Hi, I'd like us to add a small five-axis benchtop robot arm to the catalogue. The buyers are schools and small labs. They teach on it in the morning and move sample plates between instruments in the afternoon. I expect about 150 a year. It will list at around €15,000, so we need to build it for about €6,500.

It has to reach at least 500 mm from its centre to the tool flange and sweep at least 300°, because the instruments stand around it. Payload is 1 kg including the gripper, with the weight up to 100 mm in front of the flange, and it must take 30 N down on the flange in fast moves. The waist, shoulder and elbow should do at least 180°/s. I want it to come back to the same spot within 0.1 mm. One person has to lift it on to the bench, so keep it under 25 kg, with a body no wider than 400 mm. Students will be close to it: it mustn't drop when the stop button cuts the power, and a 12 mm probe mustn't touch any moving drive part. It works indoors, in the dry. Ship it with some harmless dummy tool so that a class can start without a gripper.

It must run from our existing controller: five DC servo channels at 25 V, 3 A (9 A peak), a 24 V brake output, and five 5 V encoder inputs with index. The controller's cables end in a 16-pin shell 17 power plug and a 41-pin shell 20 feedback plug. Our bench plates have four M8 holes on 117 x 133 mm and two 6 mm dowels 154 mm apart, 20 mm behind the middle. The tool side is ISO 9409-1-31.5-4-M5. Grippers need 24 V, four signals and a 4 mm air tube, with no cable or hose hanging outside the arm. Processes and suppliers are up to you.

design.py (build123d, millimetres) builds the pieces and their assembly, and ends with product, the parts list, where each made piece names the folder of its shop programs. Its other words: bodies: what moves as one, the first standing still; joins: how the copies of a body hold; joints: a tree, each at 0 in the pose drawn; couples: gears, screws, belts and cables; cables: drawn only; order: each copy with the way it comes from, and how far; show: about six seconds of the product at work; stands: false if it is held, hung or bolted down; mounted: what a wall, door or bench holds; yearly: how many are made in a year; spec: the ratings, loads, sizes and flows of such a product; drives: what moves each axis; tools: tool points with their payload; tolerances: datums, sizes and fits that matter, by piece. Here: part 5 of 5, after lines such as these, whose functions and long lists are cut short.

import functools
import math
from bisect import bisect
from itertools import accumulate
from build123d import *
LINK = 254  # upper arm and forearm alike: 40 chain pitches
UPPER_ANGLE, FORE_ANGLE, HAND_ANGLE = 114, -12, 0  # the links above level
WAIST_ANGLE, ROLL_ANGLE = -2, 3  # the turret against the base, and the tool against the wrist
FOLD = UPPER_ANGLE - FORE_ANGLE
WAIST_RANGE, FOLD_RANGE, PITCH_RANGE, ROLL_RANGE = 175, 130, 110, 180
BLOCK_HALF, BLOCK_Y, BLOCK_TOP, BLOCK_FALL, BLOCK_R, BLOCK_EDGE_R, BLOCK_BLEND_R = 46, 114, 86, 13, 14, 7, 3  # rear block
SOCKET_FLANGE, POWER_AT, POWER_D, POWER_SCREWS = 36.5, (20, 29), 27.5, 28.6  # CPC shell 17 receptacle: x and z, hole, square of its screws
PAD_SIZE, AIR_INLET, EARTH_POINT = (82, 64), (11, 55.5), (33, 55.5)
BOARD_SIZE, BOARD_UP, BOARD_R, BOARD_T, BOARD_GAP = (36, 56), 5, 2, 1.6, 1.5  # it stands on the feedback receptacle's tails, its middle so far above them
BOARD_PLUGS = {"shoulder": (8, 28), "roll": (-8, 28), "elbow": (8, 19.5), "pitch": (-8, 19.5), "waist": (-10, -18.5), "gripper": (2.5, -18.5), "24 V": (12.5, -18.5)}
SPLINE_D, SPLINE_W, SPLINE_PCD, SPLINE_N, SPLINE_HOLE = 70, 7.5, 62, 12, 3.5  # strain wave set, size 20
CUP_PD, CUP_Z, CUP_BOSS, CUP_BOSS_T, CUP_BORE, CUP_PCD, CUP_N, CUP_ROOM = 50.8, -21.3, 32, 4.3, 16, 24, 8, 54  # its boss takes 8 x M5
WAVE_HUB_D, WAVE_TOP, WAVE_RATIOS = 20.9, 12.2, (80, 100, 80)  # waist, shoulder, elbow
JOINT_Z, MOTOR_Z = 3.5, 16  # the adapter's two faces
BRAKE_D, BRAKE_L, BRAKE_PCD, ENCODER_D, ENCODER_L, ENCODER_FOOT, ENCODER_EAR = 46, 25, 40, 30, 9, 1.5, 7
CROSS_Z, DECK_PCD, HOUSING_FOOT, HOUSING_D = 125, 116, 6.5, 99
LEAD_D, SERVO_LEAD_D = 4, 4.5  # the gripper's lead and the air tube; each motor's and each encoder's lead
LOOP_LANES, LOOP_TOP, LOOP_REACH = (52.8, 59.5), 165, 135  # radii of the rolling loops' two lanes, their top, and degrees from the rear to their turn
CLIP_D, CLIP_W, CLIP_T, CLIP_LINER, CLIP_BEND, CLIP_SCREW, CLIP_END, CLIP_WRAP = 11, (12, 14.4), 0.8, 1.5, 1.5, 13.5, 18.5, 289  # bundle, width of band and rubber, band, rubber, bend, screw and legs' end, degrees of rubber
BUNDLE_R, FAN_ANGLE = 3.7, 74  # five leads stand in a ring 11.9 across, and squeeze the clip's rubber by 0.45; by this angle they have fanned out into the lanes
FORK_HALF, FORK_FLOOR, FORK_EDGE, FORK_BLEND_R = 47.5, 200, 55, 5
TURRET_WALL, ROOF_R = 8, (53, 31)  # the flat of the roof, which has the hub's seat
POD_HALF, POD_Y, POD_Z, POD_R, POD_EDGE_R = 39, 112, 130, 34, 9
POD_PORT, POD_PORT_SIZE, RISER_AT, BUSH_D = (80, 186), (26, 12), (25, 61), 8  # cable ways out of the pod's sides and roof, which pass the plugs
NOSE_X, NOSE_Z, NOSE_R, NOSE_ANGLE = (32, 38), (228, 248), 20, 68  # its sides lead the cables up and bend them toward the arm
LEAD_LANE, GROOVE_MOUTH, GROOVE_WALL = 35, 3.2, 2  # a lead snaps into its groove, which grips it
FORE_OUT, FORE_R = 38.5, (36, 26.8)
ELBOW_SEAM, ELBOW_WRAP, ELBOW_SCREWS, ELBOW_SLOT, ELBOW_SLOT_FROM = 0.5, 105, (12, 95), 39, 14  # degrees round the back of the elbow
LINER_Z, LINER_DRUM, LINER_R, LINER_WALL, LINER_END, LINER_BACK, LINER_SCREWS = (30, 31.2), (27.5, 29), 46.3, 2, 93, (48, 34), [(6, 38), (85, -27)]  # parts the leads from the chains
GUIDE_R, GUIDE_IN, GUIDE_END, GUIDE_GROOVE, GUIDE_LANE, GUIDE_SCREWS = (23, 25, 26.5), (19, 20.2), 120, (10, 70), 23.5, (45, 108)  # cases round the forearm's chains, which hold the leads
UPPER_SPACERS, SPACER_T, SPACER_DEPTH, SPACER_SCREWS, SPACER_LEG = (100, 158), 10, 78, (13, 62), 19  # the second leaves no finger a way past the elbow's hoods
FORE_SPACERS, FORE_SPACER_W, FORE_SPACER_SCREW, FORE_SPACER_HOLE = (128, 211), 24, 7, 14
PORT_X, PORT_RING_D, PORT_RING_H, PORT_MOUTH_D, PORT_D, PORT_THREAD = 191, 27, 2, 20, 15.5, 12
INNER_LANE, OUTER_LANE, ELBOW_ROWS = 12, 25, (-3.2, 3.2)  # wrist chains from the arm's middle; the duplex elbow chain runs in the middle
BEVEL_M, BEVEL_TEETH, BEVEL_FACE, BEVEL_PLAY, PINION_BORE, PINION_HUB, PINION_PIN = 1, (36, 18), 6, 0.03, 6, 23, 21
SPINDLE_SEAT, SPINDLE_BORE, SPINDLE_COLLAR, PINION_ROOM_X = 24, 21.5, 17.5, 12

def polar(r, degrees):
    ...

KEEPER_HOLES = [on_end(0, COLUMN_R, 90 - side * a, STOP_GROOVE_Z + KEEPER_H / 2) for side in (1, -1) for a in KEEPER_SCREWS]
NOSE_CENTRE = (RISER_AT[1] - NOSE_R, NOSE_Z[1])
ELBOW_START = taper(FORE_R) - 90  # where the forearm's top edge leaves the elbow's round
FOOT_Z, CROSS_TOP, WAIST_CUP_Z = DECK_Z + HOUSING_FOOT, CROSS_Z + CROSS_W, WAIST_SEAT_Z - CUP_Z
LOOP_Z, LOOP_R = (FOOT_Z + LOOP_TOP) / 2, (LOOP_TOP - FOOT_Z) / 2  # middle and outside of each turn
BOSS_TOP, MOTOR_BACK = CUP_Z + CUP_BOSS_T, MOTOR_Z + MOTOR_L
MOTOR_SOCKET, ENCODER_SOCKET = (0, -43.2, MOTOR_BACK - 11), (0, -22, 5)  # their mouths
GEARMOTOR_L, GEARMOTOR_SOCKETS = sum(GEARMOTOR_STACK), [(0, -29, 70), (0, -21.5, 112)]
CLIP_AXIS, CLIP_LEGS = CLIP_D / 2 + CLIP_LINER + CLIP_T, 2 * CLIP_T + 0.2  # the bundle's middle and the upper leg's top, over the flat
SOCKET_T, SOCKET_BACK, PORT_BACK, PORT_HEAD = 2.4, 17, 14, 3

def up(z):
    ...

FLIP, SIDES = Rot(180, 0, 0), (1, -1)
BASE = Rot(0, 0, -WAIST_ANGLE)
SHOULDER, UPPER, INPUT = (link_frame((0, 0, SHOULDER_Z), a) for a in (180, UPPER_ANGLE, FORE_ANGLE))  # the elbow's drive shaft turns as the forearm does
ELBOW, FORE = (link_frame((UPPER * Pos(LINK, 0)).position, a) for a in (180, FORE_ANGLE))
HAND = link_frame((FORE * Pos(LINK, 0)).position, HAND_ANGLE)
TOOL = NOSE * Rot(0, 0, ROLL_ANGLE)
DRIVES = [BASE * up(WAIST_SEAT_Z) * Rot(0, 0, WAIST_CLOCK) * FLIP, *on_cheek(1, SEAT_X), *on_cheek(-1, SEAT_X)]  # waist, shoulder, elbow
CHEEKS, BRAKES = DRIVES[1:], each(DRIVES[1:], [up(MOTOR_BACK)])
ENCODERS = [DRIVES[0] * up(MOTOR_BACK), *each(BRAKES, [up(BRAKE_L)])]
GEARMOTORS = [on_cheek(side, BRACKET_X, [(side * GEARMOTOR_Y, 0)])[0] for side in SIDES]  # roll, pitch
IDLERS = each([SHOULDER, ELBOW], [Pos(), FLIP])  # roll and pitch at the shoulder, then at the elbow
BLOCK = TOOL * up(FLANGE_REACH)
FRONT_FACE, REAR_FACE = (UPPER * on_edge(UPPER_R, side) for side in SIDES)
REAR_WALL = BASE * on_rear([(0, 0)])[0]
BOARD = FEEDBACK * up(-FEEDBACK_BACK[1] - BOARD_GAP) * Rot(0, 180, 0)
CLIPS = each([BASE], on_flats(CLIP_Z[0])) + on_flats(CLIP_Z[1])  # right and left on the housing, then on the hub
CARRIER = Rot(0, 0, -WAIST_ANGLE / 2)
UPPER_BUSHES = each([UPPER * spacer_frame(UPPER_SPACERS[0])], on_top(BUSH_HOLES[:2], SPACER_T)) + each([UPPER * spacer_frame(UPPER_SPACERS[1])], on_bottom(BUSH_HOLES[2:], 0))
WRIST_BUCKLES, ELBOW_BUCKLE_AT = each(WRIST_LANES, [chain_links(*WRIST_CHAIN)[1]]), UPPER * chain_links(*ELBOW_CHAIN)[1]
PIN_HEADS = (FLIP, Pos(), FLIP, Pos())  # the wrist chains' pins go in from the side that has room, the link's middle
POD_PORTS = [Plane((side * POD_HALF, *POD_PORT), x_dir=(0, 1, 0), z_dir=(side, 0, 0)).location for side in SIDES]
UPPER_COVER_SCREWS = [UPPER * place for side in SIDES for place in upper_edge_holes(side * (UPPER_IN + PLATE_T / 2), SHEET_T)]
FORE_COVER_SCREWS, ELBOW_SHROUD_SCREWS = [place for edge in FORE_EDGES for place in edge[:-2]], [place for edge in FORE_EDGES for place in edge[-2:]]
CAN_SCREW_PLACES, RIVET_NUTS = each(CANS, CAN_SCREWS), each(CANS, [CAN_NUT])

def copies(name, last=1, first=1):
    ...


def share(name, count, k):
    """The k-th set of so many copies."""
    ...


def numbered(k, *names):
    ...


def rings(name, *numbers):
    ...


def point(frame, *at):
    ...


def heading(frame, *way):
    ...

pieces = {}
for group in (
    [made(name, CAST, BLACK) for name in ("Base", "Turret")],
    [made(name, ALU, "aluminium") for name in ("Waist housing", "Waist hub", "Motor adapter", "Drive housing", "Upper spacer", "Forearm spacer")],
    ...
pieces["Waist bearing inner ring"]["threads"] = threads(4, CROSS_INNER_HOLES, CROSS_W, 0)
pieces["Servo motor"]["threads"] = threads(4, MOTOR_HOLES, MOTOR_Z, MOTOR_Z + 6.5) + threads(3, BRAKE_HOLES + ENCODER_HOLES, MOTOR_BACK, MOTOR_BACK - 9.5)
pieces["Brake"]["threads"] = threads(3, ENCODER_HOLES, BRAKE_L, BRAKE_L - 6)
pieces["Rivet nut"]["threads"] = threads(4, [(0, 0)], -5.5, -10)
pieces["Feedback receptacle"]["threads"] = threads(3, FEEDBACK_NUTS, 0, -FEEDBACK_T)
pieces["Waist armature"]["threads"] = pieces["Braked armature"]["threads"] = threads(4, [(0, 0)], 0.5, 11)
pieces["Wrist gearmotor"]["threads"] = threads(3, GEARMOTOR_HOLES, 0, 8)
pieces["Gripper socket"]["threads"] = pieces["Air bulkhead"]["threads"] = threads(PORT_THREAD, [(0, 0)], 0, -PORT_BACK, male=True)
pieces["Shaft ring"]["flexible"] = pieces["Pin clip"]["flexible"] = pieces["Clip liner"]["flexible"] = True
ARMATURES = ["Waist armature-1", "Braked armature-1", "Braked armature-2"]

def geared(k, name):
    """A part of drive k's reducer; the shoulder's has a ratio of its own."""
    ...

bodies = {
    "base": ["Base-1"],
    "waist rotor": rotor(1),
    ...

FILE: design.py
# Screws in the drives, shafts and plates go in with medium thread locker; those of encoders, covers, panels and all plastics go in dry.
PRESSED = {
    "Base-1": ["Waist stop pin-1"], "Waist hub-1": ["Hub dowel-1"], "Turret-1": [*copies("Shoulder stop pin", 4), *copies("Pod grommet", 2)],
    **{shaft: [f"Encoder disc-{k}"] for k, shaft in enumerate(ARMATURES, 1)},
    **{f"Output hub-{k}": [f"Output bearing inner ring-{k}"] for k in (1, 2)},
    **{f"Double idler-{k}": share("Idler bearing outer ring", 2, k) for k in (1, 2, 3, 4)},
    **{f"{side} upper plate-1": [f"Elbow stop pin-{k}"] for k, side in enumerate(("Right", "Left"), 1)}, **{f"Elbow stop pin-{k}": [f"Stop sleeve-{k}"] for k in (1, 2)},
    "Arm hub-1": ["Journal bearing outer ring-1", *copies("Arm hub dowel", 2)], "Shoulder shaft-1": ["Arm bearing inner ring-1"], "Elbow shaft-1": copies("Elbow flange dowel", 2),
    "Wrist cap-1": ["Housing bearing outer ring-1", "Roll stop pin-1"], "Wrist housing-1": ["Housing bearing outer ring-2"], "Pitch sprocket-1": ["Pitch stop pin-1"], "Roll spindle-1": ["Pinion pin-1"],
    "Tool block-1": copies("Insert", 4), "Elbow hood-1": copies("Hood insert", 2), "Shoulder shield-1": copies("Hood insert", 4, 3),  # knurled, and melted in with a hot tip
}
BONDED = {  # rings and hubs with retaining compound; the pads with cyanoacrylate at their heels, which only keeps them quiet
    "Right upper plate-1": ["Elbow bearing outer ring-1", *copies("Stop pad", 2)], "Left upper plate-1": ["Arm bearing outer ring-1", "Elbow bearing outer ring-2", *copies("Stop pad", 4, 3)],
    "Right forearm plate-1": ["Wrist bearing outer ring-1"], "Left forearm plate-1": ["Wrist bearing outer ring-2"],
    # These hubs are bonded over their keys, and so have no play: the drives' peaks shear the film with 4 MPa, and it bears 20.
    "Shoulder shaft-1": ["Elbow sprocket-1"], "Elbow shaft-1": ["Elbow sprocket-2"], "Cross shaft-1": ["Bevel gear-1", "Roll sprocket-1"],
    "Tool block-1": ["Flange dowel-1"],
}
CRIMPED = {f"Motor can-{k}": [f"Rivet nut-{k}"] for k in (1, 2)}
SNAPPED = {
    "Shoulder shaft-1": ["Shaft ring-1"], "Elbow shaft-1": ["Shaft ring-2"], "Forearm spacer-1": ["Cable bush-1"],
    "Turret-1": copies("Riser bush", 2), **{f"Upper spacer-{k}": share("Lead bush", 2, k) for k in (1, 2)},
    **{pin: [f"Pin clip-{k}"] for k, pin in enumerate(copies("Elbow chain pin", 2) + copies("Wrist chain pin", 8), 1)},
}
SOLDERED = {"Feedback receptacle-1": ["Connector board-1"]}
joins = [[copy, host, kind] for kind, hosts in (("press", PRESSED), ("glue", BONDED), ("crimp", CRIMPED), ("snap", SNAPPED), ("solder", SOLDERED)) for host, held in hosts.items() for copy in held]


def hinge(name, on, frame, span=None, moves=None):
    """Turns about the frame's z axis."""
    return {"name": name, "type": "hinge", "on": on, "moves": moves or name, "at": point(frame, 0, 0, 0), "axis": heading(frame, 0, 0, 1), **({"range": span} if span else {})}


TILT = HAND_ANGLE - FORE_ANGLE
joints = [
    hinge("waist", "base", up(CROSS_Z), [-WAIST_RANGE - WAIST_ANGLE, WAIST_RANGE - WAIST_ANGLE], "turret"),
    hinge("shoulder", "turret", SHOULDER * FLIP, [-UPPER_ANGLE, 0], "upper arm"),
    hinge("elbow", "upper arm", ELBOW * FLIP, [FOLD - FOLD_RANGE, FOLD], "forearm"),
    hinge("pitch", "forearm", HAND * FLIP, [-PITCH_RANGE - TILT, PITCH_RANGE - TILT], "wrist"),
    hinge("roll", "wrist", TOOL * up(SPINDLE_SEAT), [-ROLL_RANGE - ROLL_ANGLE, ROLL_RANGE - ROLL_ANGLE], "tool"),
    hinge("waist rotor", "base", DRIVES[0] * up(MOTOR_Z) * FLIP),
    hinge("loop carrier", "base", up(CROSS_TOP), [(side * WAIST_RANGE - WAIST_ANGLE) / 2 for side in (-1, 1)]),
    hinge("shoulder rotor", "turret", DRIVES[1] * up(MOTOR_Z) * FLIP),
    hinge("elbow rotor", "turret", DRIVES[2] * up(MOTOR_Z)),
    hinge("elbow input", "upper arm", SHOULDER * FLIP),
    hinge("cross shaft", "wrist", HAND * FLIP),
    *[hinge(f"{train} elbow idler", "forearm", ELBOW * up(side * INNER_LANE) * FLIP) for train, side in zip(("roll", "pitch"), SIDES)],
    *[hinge(f"{train} shoulder idler", "elbow input", SHOULDER * up(side * INNER_LANE) * FLIP) for train, side in zip(("roll", "pitch"), SIDES)],
    hinge("roll motor output", "turret", GEARMOTORS[0] * FLIP),
    hinge("pitch motor output", "turret", GEARMOTORS[1]),
]


def chained(follows, drive, wheel, driver, belt):
    return {"follows": follows, "drive": drive, "between": [wheel, driver], "belt": belt}


couples = [
    *[{"follows": f"{axis} rotor", "drive": drive, "ratio": -WAVE_RATIOS[k - 1], "between": [geared(k, "Wave generator"), geared(k, "Flexspline")], "unit": True}
      for k, (axis, drive) in enumerate((("waist", "waist"), ("shoulder", "shoulder"), ("elbow", "elbow input")), 1)],
    chained("elbow input", "elbow", "Elbow sprocket-1", "Elbow sprocket-2", "Elbow chain-1"),
    {"follows": "loop carrier", "drive": "waist", "ratio": 0.5, "cable": True},
    chained("pitch elbow idler", "pitch", "Double idler-4", "Pitch sprocket-1", "Wrist chain-4"),
    chained("pitch shoulder idler", "pitch elbow idler", "Double idler-2", "Double idler-4", "Wrist chain-2"),
    chained("pitch motor output", "pitch shoulder idler", "Motor sprocket-2", "Double idler-2", "Motor chain-2"),
    {"follows": "cross shaft", "drive": "roll", "ratio": BEVEL_TEETH[1] / BEVEL_TEETH[0], "between": ["Bevel gear-1", "Bevel pinion-1"]},
    chained("roll elbow idler", "cross shaft", "Double idler-3", "Roll sprocket-1", "Wrist chain-3"),
    chained("roll shoulder idler", "roll elbow idler", "Double idler-1", "Double idler-3", "Wrist chain-1"),
    chained("roll motor output", "roll shoulder idler", "Motor sprocket-1", "Double idler-1", "Motor chain-1"),
]


# ---------------------------------------------------------------- order of assembly
def put(names, frame, travel, way=(0, 0, 1)):
    return {"put": [names] if isinstance(names, str) else names, "from": heading(frame, *way), "travel": travel}


def start(*names):
    return {"put": list(names)}


def group(name, *steps):
    return {"group": name, "steps": list(steps)}


def driven_in(name, places, first=1):
    """Screws that point several ways: a step for each way."""
    ways = {}
    for k, place in enumerate(places, first):
        ways.setdefault(tuple(heading(place, 0, 0, 1)), []).append(f"{name}-{k}")
    return [{"put": names, "from": list(way), "travel": 12} for way, names in ways.items()]


def threaded_on(*names):
    return [{"put": [name], "in_place": "threaded"} for name in names]


def buckled(train, k):
    """The chain is threaded round its wheels; its turnbuckle is laid over both ends and pinned to them; the clips go on from the link's open edge; then it is drawn up and locked."""
    at, head, clips = (ELBOW_BUCKLE_AT, Pos(), 1) if train == "Elbow" else (WRIST_BUCKLES[k - 1], PIN_HEADS[k - 1], k + 1)
    pins = share(f"{train} chain pin", 2, k)
    pinned = put(pins, at * head, 16) if train == "Elbow" else {"put": pins, "path": [[round(length * v, 3) for v in way] for length, way in ((12, heading(at * head, 0, 0, 1)), (35, heading(at, 0, -1, 0)))]}
    return [*threaded_on(f"{train} chain-{k}"), put(f"{train} turnbuckle-{k}", at, 12, (0, -1, 0)), pinned, put(share("Pin clip", 2, clips), at, 12, (0, -1, 0))]


WORLD, BACK, SIDE = Pos(), (0, 0, -1), (1, 0, 0)


def clipped(*numbers):
    """Each clip is bent open, laid round its five leads, swung against its flat and screwed shut."""
    swung = lambda k: {**put(numbered(k, "Clip band", "Clip liner"), CLIPS[k - 1], 25, (1, 0, 0.5)), "turn": {"at": point(CLIPS[k - 1], 0, 0, CLIP_AXIS), "axis": heading(CLIPS[k - 1], 0, -1, 0), "angle": 90}}
    return [step for k in numbers for step in (swung(k), put(f"Clip washer-{k}", CLIPS[k - 1], 12), put(f"Clip screw-{k}", CLIPS[k - 1], 15))]


def motor_unit(k):
    at = DRIVES[k - 1]
    rear = [put(f"Brake key-{k - 1}", at, 10, SIDE), put(numbered(k - 1, "Brake", "Brake disc"), at, 40), put(share("Brake screw", 3, k - 1), at, 40)] if k > 1 else []
    return group(f"motor unit {k}", start(f"Servo motor-{k}", ARMATURES[k - 1]), put(f"Motor adapter-{k}", at, 25, BACK), put(share("Motor screw", 4, k), at, 25, BACK),
                 put(f"Motor key-{k}", at, 6, SIDE), put(geared(k, "Wave generator"), at, 20, BACK), put(f"Shaft washer-{k}", at, 10, BACK), put(f"Shaft screw-{k}", at, 15, BACK),
                 *rear, put(numbered(k, "Encoder", "Encoder disc"), at, 15), put(share("Encoder screw", 2, k), at, 20))


def reducer(k):
    at, travel = DRIVES[k - 1], 110
    return [put(geared(k, "Flexspline"), at, travel), put(f"Spline clamp-{k}", at, travel), put(share("Clamp screw", CUP_N, k), at, travel), put(geared(k, "Circular spline"), at, travel), put(share("Spline screw", SPLINE_N, k), at, travel),
            put(f"Drive seal-{k}", at, travel), motor_unit(k), put(f"@motor unit {k}", at, travel), put(share("Adapter screw", 4, k), at, travel)]


def cheek(k):
    at = CHEEKS[k - 1]
    return [put(share("Shoulder stop pin", 2, k), at, 35), put(f"Shoe screw-{k}", at, 35), *([put("Output shim-1", at, 25)] if k == 1 else []),
            group(f"hub {k}", start(f"Output hub-{k}"), put(rings("Output", k), at, 20, BACK)), put(f"@hub {k}", at, 40), put(f"Drive housing-{k}", at, 30), put(share("Housing screw", 4, k), at, 30), *reducer(k + 1)]


def idler_unit(k):
    return group(f"idler {k}", start(f"Double idler-{k}"), put(rings("Idler", 2 * k - 1), IDLERS[k - 1], 20), put(rings("Idler", 2 * k), IDLERS[k - 1], 20))


def stack(k, frame):
    """Pitch idler, keyed sprocket, roll idler and circlip go on from the right."""
    return [idler_unit(2 * k), put(f"@idler {2 * k}", frame, 80), put(f"Sprocket key-{k}", frame, 15, SIDE), put(f"Elbow sprocket-{k}", frame, 65), idler_unit(2 * k - 1), put(f"@idler {2 * k - 1}", frame, 40), put(f"Shaft ring-{k}", frame, 25)]


def wrist_drive(k):
    at = GEARMOTORS[k - 1]
    return [group(f"wrist drive {k}", start(f"Motor bracket-{k}"), put(numbered(k, "Wrist gearmotor", "Gearmotor shaft"), at, 30), put(share("Gearmotor screw", 4, k), at, 25, BACK),
                  put(f"Gearmotor key-{k}", at, 10, SIDE), put(f"Motor sprocket-{k}", at, 20, BACK), put(f"Set screw-{k}", at, 15, SIDE)), put(f"@wrist drive {k}", WORLD, 110)]


wrist_steps = group(
    "wrist", start("Wrist housing-1"),
    group("spindle", start("Roll spindle-1"), put("Bevel pinion-1", TOOL, 15, BACK), put("Pinion pin-1", TOOL, 20, SIDE), put("Spindle shim-1", TOOL, 25), put(rings("Spindle", 1), TOOL, 25),
          put(["Inner spacer-1", "Outer spacer-1"], TOOL, 20), put(rings("Spindle", 2), TOOL, 20), put("Spindle key-1", TOOL, 15, SIDE)),
    put("@spindle", TOOL, 30), put("Bearing retainer-1", TOOL, 15), put(copies("Retainer screw", 4), TOOL, 15), put(rings("Housing", 2), HAND, 15, BACK),
    group("cross shaft", start("Cross shaft-1"), put("Wrist shim-1", HAND, 35), put("Cross shaft key-1", HAND, 10, SIDE), put("Bevel gear-1", HAND, 35), put("Wrist shim-3", HAND, 30)), put("@cross shaft", HAND, 60),
    group("cap", start("Wrist cap-1"), put(rings("Housing", 1), HAND, 15, BACK), put("Roll stop pin-1", HAND, 15)), put("@cap", HAND, 30), put(copies("Wrist cap screw", 4), HAND, 25),
    put("Cross shaft key-2", HAND, 40, SIDE), put("Roll sprocket-1", HAND, 20), group("pitch sprocket", start("Pitch sprocket-1"), put("Pitch stop pin-1", HAND, 15, BACK)), put("@pitch sprocket", HAND, 25, BACK),
    put(copies("Pitch sprocket screw", 4), HAND, 25, BACK), put("Wrist sleeve-1", HAND, 25, BACK), put("Wrist shim-2", HAND, 10, BACK))
forearm_steps = group(
    "forearm", start("Left forearm plate-1"), put(rings("Wrist", 2), FORE, 15), put("Cable guide-2", FORE, 15), put(copies("Guide screw", 4, 3), FORE, 25),
    group("elbow shaft", start("Elbow shaft-1"), put(copies("Elbow flange dowel", 2), FORE, 15, BACK)), put("@elbow shaft", FORE, 20), put(copies("Elbow flange screw", 6), FORE, 20, BACK), *stack(2, FORE),
    put(copies("Forearm spacer", 2), FORE, 20), put("Cable bush-1", FORE, 15, (-1, 0, 0)), put(copies("Forearm spacer screw", 8, 5), FORE, 20, BACK),
    put("Finger guard-1", FORE, 15, SIDE), put(copies("Finger guard screw", 2), FORE, 15, SIDE), wrist_steps, put("@wrist", FORE, 85),
    group("right forearm side", start("Right forearm plate-1"), put(rings("Wrist", 1), FORE, 15, BACK), put("Cable guide-1", FORE, 15, BACK), put(copies("Guide screw", 2), FORE, 25, BACK)),
    put("@right forearm side", FORE, 30), put(copies("Forearm spacer screw", 4), FORE, 20),
    *buckled("Wrist", 3), *buckled("Wrist", 4),
    put("Gripper socket-1", FORE, 20), put("Air bulkhead-2", FORE, 20, BACK), put("Elbow shim-1", FORE, 10), put("Elbow shim-2", FORE, 10, BACK))
front_screws, rear_screws = driven_in("Upper cover screw", UPPER_COVER_SCREWS)
arm_steps = group(
    "arm", start("Left upper plate-1"), put(rings("Elbow", 2), UPPER, 15), put("Elbow stop pin-2", UPPER, 15), put("Stop sleeve-2", UPPER, 10), put("Left liner-1", UPPER, 15), put(copies("Liner screw", 4, 3), UPPER, 20),
    group("shoulder shaft", start("Shoulder shaft-1"), put(rings("Arm", 1), UPPER, 15, BACK)), put("@shoulder shaft", UPPER, 20), *stack(1, INPUT),
    put(copies("Upper spacer", 2), UPPER, 20), *[put(share("Lead bush", 2, k), UPPER_BUSHES[2 * k - 1], 15) for k in (1, 2)], put(copies("Upper spacer screw", 8, 5), UPPER, 20, BACK), forearm_steps, put("@forearm", UPPER, 95),
    group("right upper side", start("Right upper plate-1"), group("arm hub", start("Arm hub-1"), put(rings("Journal", 1), UPPER, 15, BACK), put(copies("Arm hub dowel", 2), UPPER, 15)), put("@arm hub", UPPER, 15, BACK),
          put(copies("Arm hub screw", 6), UPPER, 20), put(rings("Elbow", 1), UPPER, 15, BACK), put("Elbow stop pin-1", UPPER, 15, BACK), put("Stop sleeve-1", UPPER, 10, BACK),
          put("Right liner-1", UPPER, 15, BACK), put(copies("Liner screw", 2), UPPER, 20, BACK)), put("@right upper side", UPPER, 20),
    put(copies("Upper spacer screw", 4), UPPER, 20), *buckled("Wrist", 1), *buckled("Wrist", 2), *buckled("Elbow", 1),
    {"put": ["Front hood-1"], "path": [[round(length * v, 3) for v in way] for length, way in ((41, heading(UPPER, 0, 1, 0)), (140, heading(FRONT_FACE, -1, 0, 0)))]}, put(copies("Front hood screw", 2), FRONT_FACE, 12),
    put("Elbow shroud-1", FORE, 50, (*polar(1, ELBOW_START - ELBOW_WRAP / 2), 0)), *driven_in("Elbow shroud screw", ELBOW_SHROUD_SCREWS),
    put("Forearm cover-1", FORE, 300, SIDE), *driven_in("Forearm cover screw", FORE_COVER_SCREWS),
    group("rear cover", start("Rear cover-1"), *[step for k, name in enumerate(("Elbow hood", "Shoulder shield"), 1)
                                                 for step in (group(name.lower(), start(f"{name}-1"), put(share("Hood insert", 2, k), REAR_FACE, 10)), put(f"@{name.lower()}", REAR_FACE, 10, BACK))],
          put(copies("Hood screw", 4), REAR_FACE, 12)), put("@rear cover", UPPER, 60, (0, -1, 0)), rear_screws,
    put("Shoulder shroud-1", FRONT_FACE, 60, (-0.3, 0, 1)), put("Shroud strip-1", FRONT_FACE, 15), put(copies("Strip screw", 2), FRONT_FACE, 15),
    *[put(names, CHEEKS[k - 1], 10) for k in (1, 2) for names in (share("Stop pad", 2, k), f"Stop shoe-{k}")])
order = [
    start("Base-1"), put("Waist stop pin-1", WORLD, 15), put("Waist housing-1", WORLD, 25), put(copies("Deck screw", 6), WORLD, 60), *clipped(1, 2),
    put(rings("Waist", 1), WORLD, 15), put(copies("Outer ring screw", 8), WORLD, 30), put("Loop carrier-1", WORLD, 45),
    group("waist hub", start("Waist hub-1"), put("Hub dowel-1", WORLD, 15)), put("@waist hub", WORLD, 60), put(copies("Inner ring screw", 8), WORLD, 60), *clipped(3, 4),
    group("turret", start("Turret-1"), put(copies("Waist buffer", 2), WORLD, 35, BACK), put("Waist dog-1", WORLD, 35, BACK), put(copies("Dog keeper", 2), WORLD, 20, BACK), *driven_in("Keeper screw", KEEPER_HOLES),
          *[put(f"Pod grommet-{k}", at, 12) for k, at in enumerate(POD_PORTS, 1)], put(copies("Riser bush", 2), WORLD, 15)),
    put("@turret", WORLD, 110), put(copies("Hub screw", 5), WORLD, 135),
    *reducer(1), *wrist_drive(1), *wrist_drive(2), put(copies("Bracket washer", 4), WORLD, 80), put(copies("Bracket screw", 4), WORLD, 90),
    put("Chain hood-1", WORLD, 110), put(copies("Chain hood screw", 2), WORLD, 90),
    arm_steps, put("@arm", WORLD, 120), *cheek(1), *cheek(2), *threaded_on("Motor chain-1", "Motor chain-2"),
    group("board", start("Feedback receptacle-1"), put("Connector board-1", BOARD, 10)), {"put": ["@board"], "path": [[round(15 * v, 3) for v in heading(BOARD, 0, 0, 1)], [0, 0, -70]]},
    put(["Power receptacle-1", "Air bulkhead-1", "Earth washer-1"], REAR_WALL, 25), put(copies("Receptacle screw", 8), REAR_WALL, 25), put("Earth terminal-1", REAR_WALL, 15), put("Earth screw-1", REAR_WALL, 15),
    put("Base plate-1", WORLD, 25, BACK), put(copies("Base plate screw", 6), WORLD, 20, BACK),
    put("Front cover-1", FRONT_FACE, 12), front_screws,
    *[step for k in (1, 2) for step in (group(f"can {k}", start(f"Motor can-{k}"), put(f"Rivet nut-{k}", RIVET_NUTS[k - 1], 15)), put(f"@can {k}", CHEEKS[k - 1], 120))], *driven_in("Can screw", CAN_SCREW_PLACES),
    put("Right guard-1", CHEEKS[0], 175), put("Left guard-1", CHEEKS[1], 175), put(copies("Guard screw", 4), WORLD, 35, (0, 1, 0)), put(copies("Guard end screw", 2), WORLD, 35, BACK),
    put(["Right upper panel-1", "Right forearm panel-1"], UPPER, 20), put(copies("Upper panel screw", 2) + copies("Forearm panel screw", 2), UPPER, 20),
    put(["Left upper panel-1", "Left forearm panel-1"], UPPER, 20, BACK), put(copies("Upper panel screw", 4, 3) + copies("Forearm panel screw", 4, 3), UPPER, 20, BACK),
    put("Tool flange-1", TOOL, 20), put("Flange washer-1", TOOL, 15), put("Flange screw-1", TOOL, 20),
    group("tool block", start("Tool block-1"), put(copies("Insert", 4), TOOL, 10), put("Flange dowel-1", TOOL, 10, BACK)), put("@tool block", TOOL, 15), put(copies("Tool screw", 2), TOOL, 25), put("Peg-1", TOOL, 20), put("Tool cap-1", TOOL, 20), put(copies("Peg screw", 2), TOOL, 20),
]


# ---------------------------------------------------------------- cables
UP, FORWARD, POWER, SIGNAL = (0, 0, 1), (0, -1, 0), "black rubber", "grey rubber"


def cable(d, finish, *runs):
    """Each run: the body, its frame, and (place, heading) pairs in that frame."""
    return {"d": d, "finish": finish, "through": [[body, point(frame, *at), heading(frame, *way)] for body, frame, *spots in runs for at, way in spots]}

def waist_loop(side, place):
    """From the clip on the housing round the right (1) or left (-1) side to a turn that rolls as the waist moves, and back over the carrier's shelf to the clip on the hub."""
    round_clip, lane, under = place
    (out, across), r = polar(BUNDLE_R, round_clip), LOOP_LANES[lane]
    turn = LOOP_R - under * SERVO_LEAD_D - (LEAD_D if under == 2 else SERVO_LEAD_D) / 2
    clipped = lambda way: [((way * across, way * side * along * CLIP_W[1] / 2, CLIP_AXIS + out), (0, way * side, 0)) for along in (-1, 1)]

    def in_lane(degrees, bent):
        (ahead, rise), (forward, sink) = polar(1, bent), polar(turn, bent - 90)
        y, x = polar(1, degrees + math.degrees(forward / r))
        return (side * r * x, r * y, LOOP_Z + sink), (side * y * ahead, -x * ahead, rise)

    half_way = (FAN_ANGLE + LOOP_REACH) / 2
    return [("base", CLIPS[side < 0], *clipped(1)), ("base", BASE, in_lane(FAN_ANGLE, 0)),
            ("loop carrier", CARRIER, in_lane(half_way, 0), *[in_lane(LOOP_REACH, bent) for bent in range(0, 181, 45)], in_lane(half_way, 180)),
            ("turret", WORLD, in_lane(FAN_ANGLE, 180)), ("turret", CLIPS[2 + (side < 0)], *clipped(-1))]


def from_board(name, way=UP):
    return ("base", BOARD, ((*BOARD_PLUGS[name], BOARD_T), way))


def from_power(across, high):
    return ("base", BASE, ((POWER_AT[0] + across, BLOCK_Y - SOCKET_BACK, POWER_AT[1] + high), FORWARD))


def to_pod(name, loop, place):
    """Through the base and its notch, round one of the loops, and on into the pod."""
    return [("base", BASE, *BASE_WAYS[name]), *waist_loop(loop, place), ("turret", WORLD, *POD_WAYS[name])]


def from_pod(side, k, frame, mouth, way):
    """Out of the k-th place in the pod's port, and under the guard to a socket."""
    port = [((x, POD_PORT[0] + (k - 1.5) * (SERVO_LEAD_D + 0.5), POD_PORT[1]), SIDE) for x in (POD_HALF - TURRET_WALL, POD_HALF + 2)]
    return [("turret", WORLD, *[((side * x, y, z), (side * u, v, w)) for (x, y, z), (u, v, w) in port + GUARD_WAYS[k]]), ("turret", frame, (mouth, way))]


def axis_leads(side, big, small):
    """Motor, brake and encoder in one can, and the wrist gearmotor behind it. All motor leads take the right loop, and all encoder leads the left one."""
    drive, gearmotor, encoder, inward = CHEEKS[side < 0], GEARMOTORS[side < 0], ENCODERS[1 + (side < 0)], (0, 1, 0)
    near, far = LOOP_PLACES[3:], LOOP_PLACES[:2]
    motors, encoders = (near, far)[::side]
    return [cable(SERVO_LEAD_D, POWER, from_power(4 * side, 4), *to_pod(f"{big} motor", 1, motors[0]), *from_pod(side, 0, drive, MOTOR_SOCKET, UP)),
            cable(SERVO_LEAD_D, SIGNAL, from_board(big), *to_pod(f"{big} encoder", -1, encoders[0]), *from_pod(side, 1, encoder, ENCODER_SOCKET, inward)),
            cable(SERVO_LEAD_D, POWER, from_power(4 * side, -1), *to_pod(f"{small} motor", 1, motors[1]), *from_pod(side, 2, gearmotor, GEARMOTOR_SOCKETS[0], inward)),
            cable(SERVO_LEAD_D, SIGNAL, from_board(small), *to_pod(f"{small} encoder", -1, encoders[1]), *from_pod(side, 3, gearmotor, GEARMOTOR_SOCKETS[1], inward)),
            cable(1.5, POWER, ("turret", drive, ((0, MOTOR_SOCKET[1], MOTOR_BACK - 2), UP), ((0, -BRAKE_D / 2, MOTOR_BACK + 12), inward)))]


def to_forearm(side):
    """Held at the chain hood's nose, in both upper spacers and in the cable guide's groove, each time outside the chains. Between them lie two bows of fixed length:
    behind the liner one that the shoulder winds on to the drum, and beside the elbow's hoods one that the opening elbow draws out."""
    (x, y), lane, drum = RISER_AT, side * LEAD_LANE, LINER_DRUM[1] + LEAD_D / 2 + 0.4
    bow = lambda x, y, z, degrees, inward=0: ((x, y, side * z), (*polar(1, degrees), -side * inward))
    nose, groove = Vector(NOSE_CENTRE) + Vector(polar(NOSE_R, NOSE_ANGLE)), GUIDE_R[2] + LEAD_D / 2
    return [("turret", WORLD, ((side * x, y, FORK_FLOOR - 12), UP), ((side * x, y, FORK_FLOOR + 2), UP), *[((lane, y, z), UP) for z in NOSE_Z], ((lane, nose.X, nose.Y), (0, *polar(1, 90 + NOSE_ANGLE)))),
            ("upper arm", UPPER, bow(drum, 20, LEAD_LANE, 90), bow(49.5, 38.5, LEAD_LANE, 0), bow(68, 24, LEAD_LANE, -68)),
            ("upper arm", UPPER_BUSHES[side > 0], ((0, 0, -SPACER_T - 2), UP), ((0, 0, 2), UP)), ("upper arm", UPPER_BUSHES[2 + (side > 0)], ((0, 0, 2), BACK), ((0, 0, -SPACER_T - 2), BACK)),
            ("upper arm", UPPER * Pos(LINK, 0), bow(-64, -15, 30, -61, 0.15), bow(-38, -35, 25, 5, 0.1), bow(-25.7, -25, GUIDE_LANE, 71)),
            ("forearm", FORE, *[bow(along, groove, GUIDE_LANE, 0) for along in (GUIDE_GROOVE[0] - 4, GUIDE_GROOVE[1])], bow(93, 26, 12.5, -32, 0.8), *[bow(along, 0, 3, 0) for along in (FORE_SPACERS[0] - 7, FORE_SPACERS[0] + 7, PORT_X - 21)],
             ((PORT_X, 0, side * (FORE_OUT - PORT_BACK)), (0, 0, side)))]


LOOP_PLACES = [(252, 0, 0), (180, 0, 1), (108, 0, 2), (324, 1, 0), (36, 1, 1)]  # degrees round the clip, lane, and the leads that lie outside it in the turn
BASE_WAYS = {  # places and headings
    "shoulder motor": [((21, 61, 44), (-0.5, -0.6, 1.1)), ((13, 58, 80), (0.5, -0.3, 1.1))],
    "roll motor": [((13, 65, 35), (0, -1, 0.9)), ((7, 59, 76), (0.1, -0.2, 1.2)), ((13, 56, 89), (0.9, -0.5, 0.9))],
    "elbow motor": [((17, 57, 43), (-0.4, -0.8, 1)), ((11, 54, 76), (0.3, -0.1, 1)), ((16, 51, 85), (0.9, -0.6, 0.9))],
    "pitch motor": [((8, 58, 35), (0.1, -0.9, 1)), ((6, 54, 78), (0.2, -0.3, 1))],
    "air": [((6, 67, 52), (-0.4, -1, 0.6)), ((3, 58, 78), (0.1, -0.1, 1.1)), ((9, 53, 91), (0.9, -0.4, 0.8))],
    "shoulder encoder": [((-12, 65, 55), (0.2, -1, 0.4)), ((-9, 54, 70), (0.1, -0.1, 1.2)), ((-14, 51, 84), (-0.9, -0.5, 1))],
    "roll encoder": [((-15, 63, 50), (1, -1.1, 0.3)), ((-6, 55, 59), (0.5, -0.3, 1.1)), ((-4, 54, 76), (-0.2, -0.2, 1.1))],
    "elbow encoder": [((-7, 66, 52), (0.2, -0.9, 0.8)), ((-8, 59, 73), (-0.4, 0.1, 1.2))],
    "pitch encoder": [((-11, 66, 45), (1, -0.9, 0.5)), ((-2, 59, 57), (0.2, -0.2, 0.9)), ((-3, 60, 75), (-0.3, 0.1, 1.2))],
    "gripper": [((-6, 62, 33), (0, -0.5, 1)), ((0, 55, 78), (-0.3, 0.2, 1.1))],
    "waist motor": [((30, 75, 37), (0.1, -0.4, 1)), ((31, 45, 54), (0, -1, -0.3))],
    "waist encoder": [((-4, 65, 13), (1, -0.6, 0.1)), ((18, 46, 16), (0.6, -1, 0.1))],
    "24 V": [((5, 82, 16), (-1, -0.1, -0.6)), ((-3, 85, 12), (-1, 1, -0.4))],
}
POD_WAYS = {
    "shoulder motor": [((17, 57, 172), (-0.6, 1.1, 0.9)), ((17, 66, 179), (0.6, 1.1, 0.9)), ((23, 71, 184), (1, 0.4, 0.5))],
    "roll motor": [((15, 56, 165), (-1, 0.9, 0.5)), ((10, 69, 174), (0.2, 1, 0.8))],
    "elbow motor": [((11, 54, 171), (-1.2, 0.9, 0.3)), ((-5, 62, 178), (-1, 0.2, 0.8))],
    "pitch motor": [((10, 54, 166), (-0.9, 0.9, 0.2)), ((-1, 65, 171), (-1, 1, 0.6))],
    "air": [((7, 55, 162), (-1.2, 0.6, 0.4)), ((-10, 62, 165), (-0.9, 0.2, 0.3))],
    "shoulder encoder": [((-8, 54, 176), (1.3, 0.7, 0.9)), ((7, 66, 184), (0.9, 0.8, 0.3))],
    "roll encoder": [((-10, 59, 161), (0.5, 1, -0.6)), ((3, 78, 163), (0.9, 1, 1))],
    "elbow encoder": [((-16, 57, 171), (0.7, 1.1, 0.6)), ((-15, 69, 179), (-0.5, 1.1, 0.8)), ((-21, 75, 184), (-1, 0.5, 0.5))],
    "pitch encoder": [((-15, 61, 161), (0.7, 0.9, 0.1)), ((-9, 75, 170), (-0.1, 0.9, 1))],
    "gripper": [((-9, 54, 159), (1.4, 0.8, 0.1)), ((8, 62, 160), (1, 0.3, 0.3))],
}
GUARD_WAYS = [  # on the right
    [((70, 44, 188), (0.5, -1.2, 0.1)), ((83, 16, 193), (0.6, -1, 0.3)), ((102, 2, 206), (1, -0.3, 0.7))],
    [((76, 47, 188), (0.5, -0.9, 0.1)), ((95, 22, 192), (0.9, -0.9, 0.2)), ((117, 6, 198), (0.9, -0.4, 0.3)), ((142, 0, 209), (1, -0.1, 0.7))],
    [((81, 87, 194), (1.1, 0.2, 0.5))],
    [((83, 92, 191), (1.3, 0.1, 0.2)), ((121, 93, 201), (0.9, 0, 0.4))],
]
# Rails, all from the controller, whose stop button takes power off motors and brakes together and shorts each armature, so that the waist, which has no brake, stops within some 15 degrees:
#   five motor pairs, 25 V, 3 A (9 A peak; 6.5 A at the wrist), one servo amplifier each: a lead of its own for each, 2 x 0.5 + 2 x 0.14 mm2, unbroken from the power receptacle's 13 A contacts to the motor's plug
#   brakes, 24 V, 1 A for all four, one switched output: the thin pair of each motor's lead; each brake has its own suppressor
#   encoders, 5 V, 0.5 A, one RS-422 counter input each (A, B and index, each with its complement): a screened lead of its own for each, 4 twisted pairs of 0.08 mm2, from the board to the encoder's socket
#   the feedback receptacle's 41 contacts: 30 encoder signals, two each for 5 V and 0 V, the screens, four gripper signals, two spare
#   gripper, 24 V, 1 A: from the power receptacle to the board, and with its signals in a screened lead, 6 x 0.14 mm2, to the socket in the forearm
#   air, 6 bar: from the bulkhead in the base to the one in the forearm; earth: the screw on the rear block
# The leads are fine-stranded, with polyurethane jackets, and roll at the waist on 7.5 to 8.6 diameters. They are made and tested with their plugs on; clips, grommets and bushes open, and go on afterwards.
# Homing: each axis creeps at low current on to one of its stops, shoulder and elbow first, and takes its zero from the next index pulse. Each encoder is set with that pulse half a motor turn from the stop,
# and the controller refuses a zero whose count from the stop differs from the stored one by a quarter turn.
cables = [
    *axis_leads(1, "shoulder", "roll"), *axis_leads(-1, "elbow", "pitch"),
    cable(SERVO_LEAD_D, POWER, from_power(4, -6), ("base", BASE, *BASE_WAYS["waist motor"]), ("base", DRIVES[0], (MOTOR_SOCKET, UP))),
    cable(SERVO_LEAD_D, SIGNAL, from_board("waist"), ("base", BASE, *BASE_WAYS["waist encoder"]), ("base", ENCODERS[0], (ENCODER_SOCKET, (0, 1, 0)))),
    cable(3, POWER, from_power(-4, -6), ("base", BASE, *BASE_WAYS["24 V"]), from_board("24 V", BACK)),
    cable(LEAD_D, SIGNAL, from_board("gripper"), *to_pod("gripper", -1, LOOP_PLACES[2]), *to_forearm(1)),
    cable(LEAD_D, "blue plastic", ("base", BASE, ((AIR_INLET[0], BLOCK_Y - PORT_BACK, AIR_INLET[1]), FORWARD)), *to_pod("air", 1, LOOP_PLACES[2]), *to_forearm(-1)),
]

product = {
    "name": "Five-axis benchtop robot arm",
    "yearly": 150,
    "pieces": pieces,
    "bodies": bodies,
    "joins": joins,
    "joints": joints,
    "couples": couples,
    # Each of these pairs is screwed together, and its two dowel holes are drilled and reamed through both at once, to the press size. It is then marked and parted, and the holes of plate or shoe are eased to a push fit.
    "tolerances": {"together": [["Elbow shaft", "Left forearm plate"], ["Arm hub", "Right upper plate"], ["Turret", "Stop shoe"]]},
    # Axes 1 to 3: 0.17 N m x 80, at the shoulder x 100, at 70%; three times the current gives the peak. Pitch: 1.7 N m x 20 / 14 at 90%, and its peak at 6.5 A; roll has half of that.
    # The elbow's drive holds the forearm from the turret, so the shoulder's drive bears the arm's moment less the elbow's.
    "drives": [
        {"joint": "waist", "by": ["Servo motor-1", ARMATURES[0]], "rated": 9.6, "peak": 28, "speed": 210},
        {"joint": "shoulder", "by": ["Servo motor-2", ARMATURES[1]], "rated": 11.9, "peak": 35, "speed": 210, "brake": True},
        {"joint": "elbow", "by": ["Servo motor-3", ARMATURES[2]], "rated": 9.6, "peak": 28, "speed": 210, "brake": True, "with": "shoulder"},
        {"joint": "pitch", "by": numbered(2, "Wrist gearmotor", "Gearmotor shaft"), "rated": 2.1, "peak": 4.5, "speed": 550, "brake": True, "with": "elbow"},
        {"joint": "roll", "by": numbered(1, "Wrist gearmotor", "Gearmotor shaft"), "rated": 1, "peak": 2.1, "speed": 1100, "brake": True, "with": "pitch"},
    ],
    "tools": [{"on": "Tool flange-1", "at": point(BLOCK, 0, 0, 0), "payload_kg": 1}],
    "cables": cables,
    "order": order,
    "show": [
        {"move": {"waist": 45, "shoulder": -45, "elbow": 35, "pitch": 10}, "seconds": 1.2},
        {"move": {"shoulder": -89, "elbow": 39, "pitch": 50}, "seconds": 0.8},
        {"move": {"waist": -10, "shoulder": -35, "elbow": 70, "pitch": -35, "roll": 180 - ROLL_ANGLE}, "seconds": 1.2},
        {"move": {"waist": -60, "shoulder": -84, "elbow": 22, "pitch": 62, "roll": -ROLL_ANGLE}, "seconds": 1.2},
        {"move": {"waist": -30, "shoulder": -25, "elbow": 45, "pitch": 30, "roll": -30}, "seconds": 1},
        {"move": {"waist": 0, "shoulder": 0, "elbow": 0, "pitch": 0, "roll": 0}, "seconds": 1},
    ],
    "stands": False,
    "mounted": ["Base-1"],
    "spec": {"grams": 19100, "volts": 25, "loads": [{"on": "Tool flange-1", "newtons": 30, "way": [0, 0, -1], "at": point(BLOCK, 0, 0, 0)}]},  # 19 kg and the tool; the payload at 3 g
}
